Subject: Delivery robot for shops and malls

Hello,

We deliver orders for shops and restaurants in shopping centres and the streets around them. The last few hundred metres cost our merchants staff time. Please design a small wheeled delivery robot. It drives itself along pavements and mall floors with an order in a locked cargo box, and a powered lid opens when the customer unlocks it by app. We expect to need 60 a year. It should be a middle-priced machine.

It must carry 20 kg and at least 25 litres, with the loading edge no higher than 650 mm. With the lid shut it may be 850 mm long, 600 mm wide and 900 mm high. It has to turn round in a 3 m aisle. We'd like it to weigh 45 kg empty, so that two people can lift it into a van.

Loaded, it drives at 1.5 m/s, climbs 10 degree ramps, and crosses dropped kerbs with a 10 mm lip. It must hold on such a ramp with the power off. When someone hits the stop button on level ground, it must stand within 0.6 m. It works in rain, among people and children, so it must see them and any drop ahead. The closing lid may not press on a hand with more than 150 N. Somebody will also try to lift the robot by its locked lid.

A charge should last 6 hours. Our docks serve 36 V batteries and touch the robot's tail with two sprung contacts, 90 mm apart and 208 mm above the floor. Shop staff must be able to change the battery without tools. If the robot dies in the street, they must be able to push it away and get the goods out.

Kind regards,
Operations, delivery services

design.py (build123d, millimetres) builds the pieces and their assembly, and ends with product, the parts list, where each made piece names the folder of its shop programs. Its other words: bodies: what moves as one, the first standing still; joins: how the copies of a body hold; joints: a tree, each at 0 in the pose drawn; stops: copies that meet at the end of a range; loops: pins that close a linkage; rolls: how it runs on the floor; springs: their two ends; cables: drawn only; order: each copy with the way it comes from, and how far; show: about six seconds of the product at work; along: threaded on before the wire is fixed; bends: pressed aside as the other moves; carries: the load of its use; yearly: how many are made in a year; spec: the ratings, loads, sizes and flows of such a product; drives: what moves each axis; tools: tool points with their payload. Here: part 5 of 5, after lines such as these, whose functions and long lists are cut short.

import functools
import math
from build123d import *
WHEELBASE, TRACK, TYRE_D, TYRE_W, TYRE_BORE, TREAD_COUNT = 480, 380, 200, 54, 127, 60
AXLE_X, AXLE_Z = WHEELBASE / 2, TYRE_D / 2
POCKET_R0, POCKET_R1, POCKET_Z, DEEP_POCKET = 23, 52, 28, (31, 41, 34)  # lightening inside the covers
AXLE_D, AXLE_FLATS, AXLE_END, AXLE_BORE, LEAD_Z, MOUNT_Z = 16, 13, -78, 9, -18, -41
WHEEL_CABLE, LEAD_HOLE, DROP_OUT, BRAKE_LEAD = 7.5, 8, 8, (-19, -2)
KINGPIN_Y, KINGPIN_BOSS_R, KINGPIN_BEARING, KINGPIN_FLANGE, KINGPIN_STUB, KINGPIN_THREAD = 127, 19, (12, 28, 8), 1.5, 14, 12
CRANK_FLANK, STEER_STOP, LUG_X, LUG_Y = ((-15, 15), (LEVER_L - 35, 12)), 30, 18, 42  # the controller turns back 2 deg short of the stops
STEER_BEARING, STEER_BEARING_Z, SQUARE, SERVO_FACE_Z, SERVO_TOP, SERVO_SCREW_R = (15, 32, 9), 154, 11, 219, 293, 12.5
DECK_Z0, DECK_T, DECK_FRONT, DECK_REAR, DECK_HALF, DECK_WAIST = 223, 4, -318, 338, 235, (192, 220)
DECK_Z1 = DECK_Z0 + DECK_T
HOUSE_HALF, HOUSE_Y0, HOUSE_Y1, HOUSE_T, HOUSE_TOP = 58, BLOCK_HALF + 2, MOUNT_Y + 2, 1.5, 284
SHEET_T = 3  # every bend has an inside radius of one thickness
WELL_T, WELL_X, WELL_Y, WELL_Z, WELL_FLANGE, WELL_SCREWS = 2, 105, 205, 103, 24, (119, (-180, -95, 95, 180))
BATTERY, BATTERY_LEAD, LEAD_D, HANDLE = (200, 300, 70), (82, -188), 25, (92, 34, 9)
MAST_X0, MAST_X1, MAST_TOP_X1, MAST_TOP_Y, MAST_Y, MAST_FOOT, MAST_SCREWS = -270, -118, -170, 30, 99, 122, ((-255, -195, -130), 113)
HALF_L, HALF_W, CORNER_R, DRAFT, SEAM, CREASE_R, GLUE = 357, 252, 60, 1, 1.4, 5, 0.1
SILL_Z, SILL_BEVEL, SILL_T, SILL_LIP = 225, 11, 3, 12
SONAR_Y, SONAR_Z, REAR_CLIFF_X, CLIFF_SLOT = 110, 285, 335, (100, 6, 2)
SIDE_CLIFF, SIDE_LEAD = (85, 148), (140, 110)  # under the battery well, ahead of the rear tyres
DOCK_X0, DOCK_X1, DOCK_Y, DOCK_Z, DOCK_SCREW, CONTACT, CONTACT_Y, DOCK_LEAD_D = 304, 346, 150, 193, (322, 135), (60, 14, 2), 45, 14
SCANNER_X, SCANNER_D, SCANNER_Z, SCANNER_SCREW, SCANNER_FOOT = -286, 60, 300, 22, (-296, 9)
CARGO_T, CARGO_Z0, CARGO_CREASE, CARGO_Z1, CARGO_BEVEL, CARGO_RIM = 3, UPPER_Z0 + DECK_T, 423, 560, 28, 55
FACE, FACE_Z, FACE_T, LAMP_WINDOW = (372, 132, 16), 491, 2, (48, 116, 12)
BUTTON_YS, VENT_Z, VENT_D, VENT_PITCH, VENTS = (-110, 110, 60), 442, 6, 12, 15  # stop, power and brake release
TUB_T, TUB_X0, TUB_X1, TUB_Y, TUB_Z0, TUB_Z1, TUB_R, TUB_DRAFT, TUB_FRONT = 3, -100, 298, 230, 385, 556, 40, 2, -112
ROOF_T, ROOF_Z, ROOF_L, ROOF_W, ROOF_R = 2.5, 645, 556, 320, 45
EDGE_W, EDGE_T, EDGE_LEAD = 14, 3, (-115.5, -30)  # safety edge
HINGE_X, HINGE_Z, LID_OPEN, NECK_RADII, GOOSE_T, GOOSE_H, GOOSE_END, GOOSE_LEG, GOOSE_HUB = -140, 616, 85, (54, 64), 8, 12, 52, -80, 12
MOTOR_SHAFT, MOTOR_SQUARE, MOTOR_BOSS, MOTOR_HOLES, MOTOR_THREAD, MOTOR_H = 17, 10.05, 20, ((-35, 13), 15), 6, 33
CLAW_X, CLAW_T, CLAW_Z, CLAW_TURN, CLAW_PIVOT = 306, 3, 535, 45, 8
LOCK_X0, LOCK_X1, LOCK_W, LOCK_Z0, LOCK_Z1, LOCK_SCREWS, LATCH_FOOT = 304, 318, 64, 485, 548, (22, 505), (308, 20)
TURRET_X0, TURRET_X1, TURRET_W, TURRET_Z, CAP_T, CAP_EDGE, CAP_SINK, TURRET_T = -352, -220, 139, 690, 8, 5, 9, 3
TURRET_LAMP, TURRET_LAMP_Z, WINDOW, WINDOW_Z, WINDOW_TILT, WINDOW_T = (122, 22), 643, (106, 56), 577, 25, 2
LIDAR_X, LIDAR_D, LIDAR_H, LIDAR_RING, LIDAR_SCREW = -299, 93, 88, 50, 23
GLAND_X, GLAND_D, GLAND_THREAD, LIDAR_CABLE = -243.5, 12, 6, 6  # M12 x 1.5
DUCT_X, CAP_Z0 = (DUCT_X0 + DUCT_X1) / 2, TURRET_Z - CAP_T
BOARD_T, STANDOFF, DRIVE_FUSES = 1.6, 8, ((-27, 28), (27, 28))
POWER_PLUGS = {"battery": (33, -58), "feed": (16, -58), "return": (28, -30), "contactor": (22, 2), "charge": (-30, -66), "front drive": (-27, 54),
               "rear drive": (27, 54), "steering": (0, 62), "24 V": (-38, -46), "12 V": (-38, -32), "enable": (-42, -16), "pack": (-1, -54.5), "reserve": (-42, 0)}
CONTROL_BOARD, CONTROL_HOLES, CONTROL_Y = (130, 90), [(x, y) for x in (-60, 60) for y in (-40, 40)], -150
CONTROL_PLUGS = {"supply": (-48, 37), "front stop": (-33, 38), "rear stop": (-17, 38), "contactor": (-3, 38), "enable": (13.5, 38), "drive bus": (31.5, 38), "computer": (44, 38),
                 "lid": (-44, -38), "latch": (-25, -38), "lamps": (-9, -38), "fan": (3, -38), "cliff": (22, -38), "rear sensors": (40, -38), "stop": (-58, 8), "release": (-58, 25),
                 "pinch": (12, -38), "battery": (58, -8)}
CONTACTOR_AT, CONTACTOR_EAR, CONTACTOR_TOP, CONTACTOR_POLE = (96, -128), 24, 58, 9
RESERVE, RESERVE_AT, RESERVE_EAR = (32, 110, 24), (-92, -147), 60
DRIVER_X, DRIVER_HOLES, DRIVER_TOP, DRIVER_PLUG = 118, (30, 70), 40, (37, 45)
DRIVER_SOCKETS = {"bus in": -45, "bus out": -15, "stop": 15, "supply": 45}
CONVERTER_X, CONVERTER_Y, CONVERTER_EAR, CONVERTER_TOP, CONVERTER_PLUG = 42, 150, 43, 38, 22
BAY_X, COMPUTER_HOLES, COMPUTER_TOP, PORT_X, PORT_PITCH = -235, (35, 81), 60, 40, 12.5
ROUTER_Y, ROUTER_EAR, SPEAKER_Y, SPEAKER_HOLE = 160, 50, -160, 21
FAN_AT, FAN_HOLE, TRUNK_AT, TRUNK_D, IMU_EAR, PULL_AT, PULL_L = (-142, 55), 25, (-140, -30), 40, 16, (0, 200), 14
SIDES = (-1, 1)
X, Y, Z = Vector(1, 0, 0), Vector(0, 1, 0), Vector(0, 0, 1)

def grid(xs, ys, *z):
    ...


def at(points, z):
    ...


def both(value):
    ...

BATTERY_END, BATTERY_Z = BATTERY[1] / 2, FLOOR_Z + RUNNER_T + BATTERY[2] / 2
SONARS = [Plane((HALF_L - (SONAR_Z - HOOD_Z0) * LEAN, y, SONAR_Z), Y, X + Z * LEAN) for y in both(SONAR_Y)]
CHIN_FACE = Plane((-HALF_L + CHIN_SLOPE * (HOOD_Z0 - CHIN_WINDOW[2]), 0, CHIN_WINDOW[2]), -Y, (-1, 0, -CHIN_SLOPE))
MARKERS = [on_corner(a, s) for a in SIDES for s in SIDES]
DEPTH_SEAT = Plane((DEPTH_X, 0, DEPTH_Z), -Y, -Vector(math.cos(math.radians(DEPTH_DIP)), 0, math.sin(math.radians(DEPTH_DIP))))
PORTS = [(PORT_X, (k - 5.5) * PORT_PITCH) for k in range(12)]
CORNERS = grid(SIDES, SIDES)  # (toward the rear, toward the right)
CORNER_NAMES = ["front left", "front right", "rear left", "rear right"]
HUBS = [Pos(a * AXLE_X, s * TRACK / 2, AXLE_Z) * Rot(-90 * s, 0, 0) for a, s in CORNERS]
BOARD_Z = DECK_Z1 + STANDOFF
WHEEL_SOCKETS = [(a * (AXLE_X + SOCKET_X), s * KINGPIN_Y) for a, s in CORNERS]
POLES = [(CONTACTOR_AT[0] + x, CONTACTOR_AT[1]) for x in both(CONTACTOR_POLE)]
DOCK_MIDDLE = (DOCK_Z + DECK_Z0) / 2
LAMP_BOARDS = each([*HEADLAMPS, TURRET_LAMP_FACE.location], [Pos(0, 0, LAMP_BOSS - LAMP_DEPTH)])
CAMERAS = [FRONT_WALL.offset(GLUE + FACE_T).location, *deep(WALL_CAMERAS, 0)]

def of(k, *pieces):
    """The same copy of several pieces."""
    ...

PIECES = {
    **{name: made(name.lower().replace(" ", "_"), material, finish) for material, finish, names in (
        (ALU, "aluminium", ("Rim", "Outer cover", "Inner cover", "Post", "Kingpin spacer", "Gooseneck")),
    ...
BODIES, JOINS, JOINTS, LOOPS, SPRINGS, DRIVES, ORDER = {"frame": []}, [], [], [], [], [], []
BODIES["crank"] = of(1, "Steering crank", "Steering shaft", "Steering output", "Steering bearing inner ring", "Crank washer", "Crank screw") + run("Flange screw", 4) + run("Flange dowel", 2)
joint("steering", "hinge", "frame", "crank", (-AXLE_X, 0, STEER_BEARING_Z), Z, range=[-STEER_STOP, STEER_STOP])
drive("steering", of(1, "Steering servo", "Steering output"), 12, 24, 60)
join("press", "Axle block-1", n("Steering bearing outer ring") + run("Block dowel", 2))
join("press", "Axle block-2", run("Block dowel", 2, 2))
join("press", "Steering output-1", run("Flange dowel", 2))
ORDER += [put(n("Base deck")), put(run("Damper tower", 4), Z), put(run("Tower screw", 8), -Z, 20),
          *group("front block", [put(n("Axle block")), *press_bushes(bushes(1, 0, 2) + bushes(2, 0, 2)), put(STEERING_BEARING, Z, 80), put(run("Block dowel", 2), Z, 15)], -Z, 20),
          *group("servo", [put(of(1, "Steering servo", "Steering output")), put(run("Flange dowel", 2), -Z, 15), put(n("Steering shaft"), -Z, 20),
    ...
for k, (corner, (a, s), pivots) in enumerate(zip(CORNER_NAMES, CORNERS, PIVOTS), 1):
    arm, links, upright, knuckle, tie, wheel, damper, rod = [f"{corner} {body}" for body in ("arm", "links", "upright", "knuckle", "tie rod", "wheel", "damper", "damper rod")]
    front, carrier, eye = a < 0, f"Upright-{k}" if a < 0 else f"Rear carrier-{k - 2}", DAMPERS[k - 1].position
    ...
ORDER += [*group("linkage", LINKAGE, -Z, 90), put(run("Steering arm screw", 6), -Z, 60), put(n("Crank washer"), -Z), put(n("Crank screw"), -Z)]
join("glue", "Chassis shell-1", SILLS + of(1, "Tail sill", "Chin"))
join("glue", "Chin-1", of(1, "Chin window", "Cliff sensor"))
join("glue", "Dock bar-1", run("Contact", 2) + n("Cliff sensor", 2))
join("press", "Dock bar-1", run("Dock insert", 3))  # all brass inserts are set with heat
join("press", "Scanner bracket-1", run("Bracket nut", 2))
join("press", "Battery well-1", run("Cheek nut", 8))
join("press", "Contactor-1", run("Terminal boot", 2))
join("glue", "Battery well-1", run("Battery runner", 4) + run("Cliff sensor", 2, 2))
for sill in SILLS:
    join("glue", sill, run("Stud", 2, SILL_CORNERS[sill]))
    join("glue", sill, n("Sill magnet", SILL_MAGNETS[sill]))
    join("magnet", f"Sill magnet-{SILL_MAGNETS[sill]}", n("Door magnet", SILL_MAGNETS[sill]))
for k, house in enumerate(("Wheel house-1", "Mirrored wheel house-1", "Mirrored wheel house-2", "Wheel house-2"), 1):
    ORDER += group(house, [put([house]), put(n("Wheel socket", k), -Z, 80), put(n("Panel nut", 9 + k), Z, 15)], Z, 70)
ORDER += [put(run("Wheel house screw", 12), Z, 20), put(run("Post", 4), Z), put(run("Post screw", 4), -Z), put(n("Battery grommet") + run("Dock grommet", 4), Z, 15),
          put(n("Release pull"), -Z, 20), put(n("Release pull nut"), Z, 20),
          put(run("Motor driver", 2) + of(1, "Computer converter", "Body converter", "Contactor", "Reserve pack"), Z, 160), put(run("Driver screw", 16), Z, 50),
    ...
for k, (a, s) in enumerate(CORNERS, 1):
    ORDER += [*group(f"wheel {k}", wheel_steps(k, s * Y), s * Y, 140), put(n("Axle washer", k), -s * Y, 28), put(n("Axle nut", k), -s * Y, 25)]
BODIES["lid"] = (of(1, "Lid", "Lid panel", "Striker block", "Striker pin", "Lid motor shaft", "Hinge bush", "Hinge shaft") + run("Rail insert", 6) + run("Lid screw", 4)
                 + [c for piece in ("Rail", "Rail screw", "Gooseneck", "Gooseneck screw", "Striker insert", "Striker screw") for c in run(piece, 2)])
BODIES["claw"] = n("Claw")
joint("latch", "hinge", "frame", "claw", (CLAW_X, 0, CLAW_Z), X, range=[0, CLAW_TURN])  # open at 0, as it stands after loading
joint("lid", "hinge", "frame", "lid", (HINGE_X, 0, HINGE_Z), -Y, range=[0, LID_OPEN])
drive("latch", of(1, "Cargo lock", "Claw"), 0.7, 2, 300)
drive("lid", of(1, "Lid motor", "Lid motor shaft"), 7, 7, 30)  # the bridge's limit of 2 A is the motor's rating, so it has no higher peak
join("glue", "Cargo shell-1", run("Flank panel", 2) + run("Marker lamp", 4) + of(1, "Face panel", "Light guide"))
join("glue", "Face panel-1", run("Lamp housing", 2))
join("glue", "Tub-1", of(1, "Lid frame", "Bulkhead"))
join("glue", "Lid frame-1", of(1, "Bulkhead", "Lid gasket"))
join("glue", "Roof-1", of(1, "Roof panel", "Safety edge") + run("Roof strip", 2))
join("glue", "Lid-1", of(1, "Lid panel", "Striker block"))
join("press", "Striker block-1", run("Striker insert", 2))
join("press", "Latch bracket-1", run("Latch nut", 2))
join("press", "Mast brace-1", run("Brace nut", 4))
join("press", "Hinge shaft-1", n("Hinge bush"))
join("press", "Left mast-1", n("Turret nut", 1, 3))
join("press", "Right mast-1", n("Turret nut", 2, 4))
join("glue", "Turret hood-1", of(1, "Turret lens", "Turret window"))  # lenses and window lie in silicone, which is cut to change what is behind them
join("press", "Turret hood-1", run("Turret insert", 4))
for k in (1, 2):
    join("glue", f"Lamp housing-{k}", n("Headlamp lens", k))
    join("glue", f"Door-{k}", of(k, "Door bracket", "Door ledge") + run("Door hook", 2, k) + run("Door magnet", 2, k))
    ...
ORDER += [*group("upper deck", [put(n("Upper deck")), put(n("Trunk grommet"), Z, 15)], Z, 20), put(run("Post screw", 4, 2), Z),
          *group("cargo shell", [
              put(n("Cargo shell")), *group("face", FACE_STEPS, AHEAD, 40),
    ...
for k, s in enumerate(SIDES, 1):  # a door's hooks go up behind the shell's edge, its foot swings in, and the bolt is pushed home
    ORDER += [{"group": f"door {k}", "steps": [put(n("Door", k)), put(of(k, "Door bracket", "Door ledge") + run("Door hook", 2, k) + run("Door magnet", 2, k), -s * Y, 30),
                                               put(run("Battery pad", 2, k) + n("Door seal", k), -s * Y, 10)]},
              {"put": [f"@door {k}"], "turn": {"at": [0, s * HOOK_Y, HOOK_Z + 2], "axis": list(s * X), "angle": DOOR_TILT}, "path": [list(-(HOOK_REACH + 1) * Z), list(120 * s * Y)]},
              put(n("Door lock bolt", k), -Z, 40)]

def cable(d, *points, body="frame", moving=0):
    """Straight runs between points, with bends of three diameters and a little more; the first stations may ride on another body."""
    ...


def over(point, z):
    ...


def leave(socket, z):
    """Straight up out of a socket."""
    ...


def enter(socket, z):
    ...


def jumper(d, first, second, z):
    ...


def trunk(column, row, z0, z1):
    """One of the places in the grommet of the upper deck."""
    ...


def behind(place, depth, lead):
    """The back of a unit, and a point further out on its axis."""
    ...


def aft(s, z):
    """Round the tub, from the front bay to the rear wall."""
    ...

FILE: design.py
def hub_leads(hub, body):
    """The cores of a wheel's cable, from the end of its sheath to winding, encoder reader and brake."""
    x, y = BRAKE_LEAD
    ways = [*[(1.8, (x0, y0, SHEATH_Z), (x0, y0, LEAD_Z + 2), (39.5, y0, LEAD_Z + 2)) for x0, y0 in ((1.5, -1.9), (1, 0), (1.5, 1.9))],
            (2.2, (-1.5, 1, SHEATH_Z), (-1.5, 1, LEAD_Z + 1), (-POCKET_R0, 1, LEAD_Z + 1)),
            (1.4, (-1.5, y, SHEATH_Z), (-1.5, y, LEAD_Z + 1), (x, y, LEAD_Z + 1), (x, y, 0))]
    return [cable(d, *[(hub * Pos(p)).position for p in points], body=body, moving=2 * len(points)) for d, *points in ways]


POWER = {name: (x, y, BOARD_Z + BOARD_T) for name, (x, y) in POWER_PLUGS.items()}
CONTROL = {name: (x, y + CONTROL_Y, BOARD_Z + BOARD_T) for name, (x, y) in CONTROL_PLUGS.items()}
PORT = dict(zip(("speaker", "left camera", "12 V", "bus", "slot lidar", "front camera", "top lidar", "inertial", "depth", "rear camera", "right camera", "router"),
                [(BAY_X + x, y, CARGO_Z0 + COMPUTER_TOP) for x, y in PORTS]))
FRONT_DRIVE, REAR_DRIVE = [{name: (a * (DRIVER_X - DRIVER_PLUG[0]), a * y, DECK_Z1 + DRIVER_TOP) for name, y in DRIVER_SOCKETS.items()} for a in SIDES]
(IN_12, OUT_12), (IN_24, OUT_24) = [grid([x], (CONVERTER_Y - CONVERTER_PLUG, CONVERTER_Y + CONVERTER_PLUG), DECK_Z1 + CONVERTER_TOP) for x in both(CONVERTER_X)]
SERVO_BUS, SERVO_SUPPLY = grid([18 - AXLE_X], both(12), SERVO_TOP + 6)
RIGHT_LAMP, LEFT_LAMP, TURRET_PLUG = [behind(board, 0, 30) for board in LAMP_BOARDS]
MARKER_PLUGS = [behind(corner.location, 14, 22) for corner in MARKERS]
SHEATH_Z, SOCKET_Z = LEAD_Z - 12, HOUSE_TOP - 5
LOOP_X, LOOP_YS, LOOP_Z = 40, (TRACK / 2 + AXLE_END - 26, KINGPIN_Y + 7), AXLE_Z + 26  # the cable rises close to the kingpin
HUB_BODIES = [f"{corner} {'knuckle' if a < 0 else 'upright'}" for corner, (a, _) in zip(CORNER_NAMES, CORNERS)]
PLUS_LEAD, MINUS_LEAD, SWITCH_LEAD = [[(BATTERY_LEAD[0] + x, y, BATTERY_Z) for y in (-BATTERY_END - 6, BATTERY_LEAD[1])] for x in (6, 0, -6)]
GAUGE_LEAD, CHARGE_LEAD = [[(BATTERY_LEAD[0] + x, y, BATTERY_Z + 4) for y in (-BATTERY_END - 6, BATTERY_LEAD[1] + 5.5)] for x in both(3)]
LOAD_POLE, BATTERY_POLE = at(POLES, DECK_Z1 + CONTACTOR_TOP)
REAR_CAMERA_PLUG, DRIP_X = behind(CAMERAS[3], 26, 18), MAST_X0 - 28
SONAR_PLUGS = [behind(sonar.location, 20, 14) for sonar in SONARS]
STOP_PLUG, POWER_PLUG, RELEASE_PLUG = [(x, y, FACE_Z - r) for x, y, r in zip((TUB_X1 + 22, HALF_L - 29, HALF_L - 29), BUTTON_YS, (10.5, 9, 9))]

# Rails: 36 V from the battery, behind its own 80 A fuse, on 6 mm2 leads: 36 A with all drives at their rating, 80 A at their peak.
#   The power button closes the switch input of the battery's protection board, which turns all rails on and off, on the dock too.
#   The dock contacts reach only the battery's own charge port, through an ideal diode and a 10 A fuse, and are dead off the dock.
#   Drive rail, 36 V, behind the contactor: front and rear dual driver (14 A each, 36 A at the peak, 30 A slow fuses) and steering servo (3 A).
#   24 V, 5 A from the body converter: control board, lamps (0.3 A), fan (0.1 A) and the drivers' logic (0.3 A).
#   Run rail, 24 V, behind the stop button: contactor coil (0.25 A), the drivers' safe-torque-off inputs, four brakes (1.3 A), lid motor (2 A), lock (1 A),
#     and the gate of the precharge. Lid and lock run only while the brakes are on and draw nothing, which keeps the converter within its 5 A.
#   12 V, 10 A from the computer converter: computer, and through its ports both lidars, cameras, inertial unit, router and speaker.
#   5 V, 2 A and 3.3 V, made on the control board: cliff sensors, sonars, the lid's angle sensor and safety edge, microcontroller and CAN transceiver.
#   Reserve, 24 V from a standby pack that the battery trickles: it feeds the release button and nothing else.
# Run time: 64 W on 12 V and 55 W on 24 V are 133 W from the battery, and driving loaded at 1.5 m/s adds 34 W; nine tenths of 1260 Wh last 6.8 h.
# Measuring: dividers on the power board read battery, drive rail and dock; the battery's gauge reports current, charge and temperature on the CAN bus.
# Stop: one contact of the button drops a self-holding relay, the other lies in series with that relay's contact; either opens the run rail. The drivers lose their
#   torque, contactor and precharge open, lid and lock stand, and the brakes fall in, whatever the wheels feed back. The microcontroller reads both contacts.
# Start: releasing the button starts nothing. On command the controller sees that the drive rail is down (the contactor isn't welded), arms the relay,
#   precharges through a 22 ohm PTC until it reads 95 % of the battery's voltage, and then closes the contactor.
# While the brakes are on, holding the release button frees them from the reserve, for 0.3 h in all, so that a dead robot can be pushed.
#   A pull knob behind the locked right door frees the claw without power, and 28 N lifts the lid against its clutch.
# The lid's bridge gives 7 N m only in the lifting sense, and 1 N m in the closing one: with the lid's weight, under 100 N at its nearest edge. The safety edge
#   there cuts the closing input without the microcontroller, which reads it and the motor's current, and lifts again.
#   The angle sensor is on the hinge shaft, behind the clutch, and the lock reports both striker and claw. It starts only once the lid's rear edge rests on its foam.
# Each wheel's cable carries three phases (1 mm2, FEP), Hall sensors, encoder and the brake's pair, which is looped through the driver. It runs through the
#   hollow axle and plugs in under the wheel house. The steering servo has its driver and encoder inside; one CAN bus links control board, drivers, servo, battery and computer.
CABLES = [
    *[lead for hub, body in zip(HUBS, HUB_BODIES) for lead in hub_leads(hub, body)],
    *[cable(WHEEL_CABLE, (x, s * (TRACK / 2 + SHEATH_Z), AXLE_Z), (x, s * LOOP_YS[0], AXLE_Z), *[(x + a * LOOP_X, s * y, LOOP_Z) for y in LOOP_YS],
            *enter((*socket, SOCKET_Z), DECK_Z1 + 20), body=body, moving=7)
      for (a, s), body, socket in zip(CORNERS, HUB_BODIES, WHEEL_SOCKETS) for x in [a * AXLE_X]],
    *[jumper(WHEEL_CABLE, (*socket, HOUSE_TOP + 12), (a * (DRIVER_X + DRIVER_PLUG[0]), s * DRIVER_PLUG[1], DECK_Z1 + DRIVER_TOP), 322) for (a, s), socket in zip(CORNERS, WHEEL_SOCKETS)],
    cable(5, *PLUS_LEAD, over(PLUS_LEAD[1], 304), *enter(POWER["battery"], 304)),
    cable(5, *MINUS_LEAD, over(MINUS_LEAD[1], 298), (60, -150, 298), *enter(POWER["return"], 298)),
    cable(3, *CHARGE_LEAD, over(CHARGE_LEAD[1], 310), *enter(POWER["pack"], 310)),
    cable(3, *GAUGE_LEAD, over(GAUGE_LEAD[1], 280), *enter(CONTROL["battery"], 280)),
    jumper(3, (RESERVE_AT[0], RESERVE_AT[1] + 45, DECK_Z1 + RESERVE[2]), POWER["reserve"], 277),
    jumper(5, POWER["feed"], BATTERY_POLE, 322),
    jumper(5, LOAD_POLE, POWER["contactor"], 310),
    cable(3, (CONTACTOR_AT[0] - 26.5, CONTACTOR_AT[1], DECK_Z1 + 25), (CONTACTOR_AT[0] - 40, CONTACTOR_AT[1], DECK_Z1 + 25), (CONTACTOR_AT[0] - 40, CONTACTOR_AT[1], 275),
          *enter(CONTROL["contactor"], 275)),
    *[cable(3, (DOCK_X1 + 0.5 - CONTACT[2], y, DOCK_MIDDLE), (DOCK_SCREW[0] - 1.6, y, DOCK_MIDDLE), (DOCK_SCREW[0] - 1.6, y, 302),
            *enter(Vector(POWER["charge"]) + math.copysign(2.5, y) * X, 302)) for y in both(CONTACT_Y)],
    jumper(4, CONTROL["front stop"], FRONT_DRIVE["stop"], 287),
    jumper(4, CONTROL["rear stop"], REAR_DRIVE["stop"], 287),
    jumper(6, POWER["front drive"], FRONT_DRIVE["supply"], 292),
    jumper(6, POWER["rear drive"], REAR_DRIVE["supply"], 292),
    jumper(5, POWER["steering"], SERVO_SUPPLY, 318),
    jumper(4, POWER["24 V"], IN_24, 280),
    jumper(4, POWER["12 V"], IN_12, 285),
    jumper(4, OUT_24, CONTROL["supply"], 308),
    jumper(4, CONTROL["enable"], POWER["enable"], 272),
    jumper(3, CONTROL["drive bus"], REAR_DRIVE["bus in"], 282),
    jumper(3, REAR_DRIVE["bus out"], FRONT_DRIVE["bus in"], 297),
    jumper(3, FRONT_DRIVE["bus out"], SERVO_BUS, 310),
    cable(3, *behind(CHIN_FACE.location * Pos(45, 0), SILL_T + 7, 13), (DECK_FRONT - 11, -45, 302), *enter(CONTROL["cliff"], 302)),
    cable(3, (REAR_CLIFF_X - 6, CONTACT_Y, DOCK_Z + 8), (DOCK_SCREW[0] + 1.6, CONTACT_Y, DOCK_Z + 15), (DOCK_SCREW[0] + 1.6, CONTACT_Y, 260), *SONAR_PLUGS[1][::-1]),
    cable(3, *SONAR_PLUGS[1], *SONAR_PLUGS[0][::-1]),
    cable(3, *SONAR_PLUGS[0], (HALF_L - 40, -175, 295), *enter(CONTROL["rear sensors"], 295)),
    *[cable(3, (SIDE_CLIFF[0] + 6, s * SIDE_LEAD[1], WELL_Z - 3), (SIDE_LEAD[0], s * SIDE_LEAD[1], WELL_Z - 3), (SIDE_LEAD[0], s * SIDE_LEAD[1], 300),
            (310, s * SIDE_LEAD[1], 300), *plug[::-1]) for s, plug in zip(SIDES, SONAR_PLUGS)],  # the side cliff sensors join the rear sensors' line
    cable(5, *leave(OUT_12, 335), *trunk(-1, -1, 335, 465), *enter(PORT["12 V"], 465)),
    cable(3, *leave(CONTROL["computer"], 313), *trunk(-1, 0, 313, 460), *enter(PORT["bus"], 460)),
    cable(4, (SCANNER_X + SCANNER_D / 2 + 6, 0, SCANNER_Z + 27), (SCANNER_X + 70, 0, SCANNER_Z + 27), *trunk(-1, 1, SCANNER_Z + 27, 465), *enter(PORT["slot lidar"], 465)),
    cable(4, *leave(CONTROL["lid"], 318), *trunk(0, -1, 318, 485), *enter((HINGE_X, SHEET_T - MAST_Y + MOTOR_H / 2, HINGE_Z - 102), 485)),
    cable(3, *leave(CONTROL["pinch"], 327), *trunk(0, -2, 327, 500), *enter((*EDGE_LEAD, ROOF_Z), 530)),
    cable(3, *leave(CONTROL["fan"], 326), *trunk(0, 1, 326, 398), (TRUNK_AT[0], FAN_AT[1] - 30, 398)),
    cable(3, *leave(CONTROL["lamps"], 322), *trunk(0, 0, 322, 470), (MAST_X0 - 15, -80, 470), *LEFT_LAMP[::-1]),
    cable(5, *leave(CONTROL["stop"], 330), *trunk(1, -1, 330, 425), *aft(-1, 425), *enter(STOP_PLUG, 425)),
    cable(4, *leave(CONTROL["latch"], 334), *trunk(1, 0, 334, 415), *aft(-1, 415), (CLAW_X + 4, -170, 415), *enter((CLAW_X + 4, -14, LOCK_Z0 - 6), 415)),
    cable(3, *SWITCH_LEAD, over(SWITCH_LEAD[1], 338), *trunk(1, 1, 338, 425), *aft(1, 425), (HALF_L - 29, 170, 425), *enter(POWER_PLUG, 425)),
    cable(3, *leave(CONTROL["release"], 341), *trunk(2, 0, 341, 430), *aft(1, 430), (HALF_L - 29, 170, 430), *enter(RELEASE_PLUG, 430)),
    cable(3, *leave((*PULL_AT, DECK_Z0 + PULL_L), 330), *trunk(0, 2, 345, 415), *aft(1, 415), (CLAW_X + 4, 170, 415), *enter((CLAW_X + 4, 15, LOCK_Z0 - 8), 415)),  # release cord
    cable(3, *LEFT_LAMP, (-315, -100, 520), (-315, 100, 520), *RIGHT_LAMP[::-1]),
    cable(3, *RIGHT_LAMP, (-289, 0, 530), (-289, 0, TURRET_LAMP_Z), TURRET_PLUG[0]),
    *[cable(3, *lamp, *plug[::-1]) for lamp, plug in zip((LEFT_LAMP, RIGHT_LAMP), MARKER_PLUGS)],
    *[cable(3, *MARKER_PLUGS[k], (-290, s * 215, 440), *aft(s, 436)[1:], *MARKER_PLUGS[k + 2][::-1]) for k, s in enumerate(SIDES)],
    cable(4, behind(CAMERAS[0], 26, 0)[0], *enter(PORT["front camera"], FACE_Z)),
    *[cable(4, *behind(camera, 26, 35), (BAY_X + 20, s * 120, FACE_Z), *enter(PORT[port], FACE_Z))
      for camera, s, port in zip(CAMERAS[1:], SIDES, ("left camera", "right camera"))],
    cable(4, *leave(PORT["rear camera"], 457), aft(1, 457)[0], *aft(-1, 457)[1:], (REAR_CAMERA_PLUG[1].X, -170, 457), over(REAR_CAMERA_PLUG[1], 457), *REAR_CAMERA_PLUG[::-1]),
    cable(4, *behind(DEPTH_SEAT.location * Pos(-25, 0), 22, 18), (-280, 25, 510), *enter(PORT["depth"], 510)),
    cable(3, (LIDAR_X + 12, 0, CAP_Z0 - 5), (DUCT_X - 7, 0, CAP_Z0 - 5), (DUCT_X - 7, 0, 520), *enter(PORT["inertial"], 520)),
    cable(LIDAR_CABLE, *leave((GLAND_X, 0, TURRET_Z + LIDAR_RING + 12), 585), (DRIP_X, -25, 545), (DRIP_X, -25, 450), (DRIP_X, -65, 450), (DRIP_X, -65, 530),
          *enter(PORT["top lidar"], 530)),  # with a drip loop ahead of the computer
    jumper(4, (BAY_X + 10, ROUTER_Y - 15, CARGO_Z0 + 29), PORT["router"], 475),
    jumper(3, (BAY_X, SPEAKER_Y, CARGO_Z0 + 30), PORT["speaker"], 470),
]

product = {
    "name": "Delivery robot",
    "yearly": 60,
    "pieces": PIECES,
    "bodies": BODIES,
    "joins": JOINS,
    "joints": JOINTS,
    "stops": [{"joint": "steering", "at": angle, "between": of(1, "Steering crank", "Axle block")} for angle in both(STEER_STOP)],
    "loops": LOOPS,
    "springs": SPRINGS,
    "bends": [of(k, "Damper buffer", "Damper body") for k in range(1, 5)],
    "drives": DRIVES,
    "rolls": {"along": [-1, 0, 0], "wheels": [[f"{corner} wheel", f"Tyre-{k}"] for k, corner in enumerate(CORNER_NAMES, 1)]},
    "tools": [{"on": "Tub-1", "at": [(TUB_X0 + TUB_X1) / 2, 0, TUB_Z0 + TUB_T], "payload_kg": 20}],
    "carries": [{"on": ["Tub-1"], "newtons": 200}],
    "cables": CABLES,
    "order": ORDER,
    "show": [{"move": {"latch": CLAW_TURN}, "seconds": 0.3},
             {"move": {"roll": 350}, "seconds": 1.2, "light": True},
             {"move": {"steering": 22, "roll": 500}, "seconds": 0.7},
             {"move": {"steering": -22, "roll": 650}, "seconds": 0.9},
             {"move": {"steering": 0, "roll": 750}, "seconds": 0.6},
             {"move": {"latch": 0}, "seconds": 0.3},
             {"move": {"lid": LID_OPEN}, "seconds": 1.6},
             {"move": {"lid": 0}, "seconds": 1.4}],
    "spec": {"size": [None, None, TURRET_Z + LIDAR_H], "grams": 45000, "volts": 36, "run_hours": 6},
}
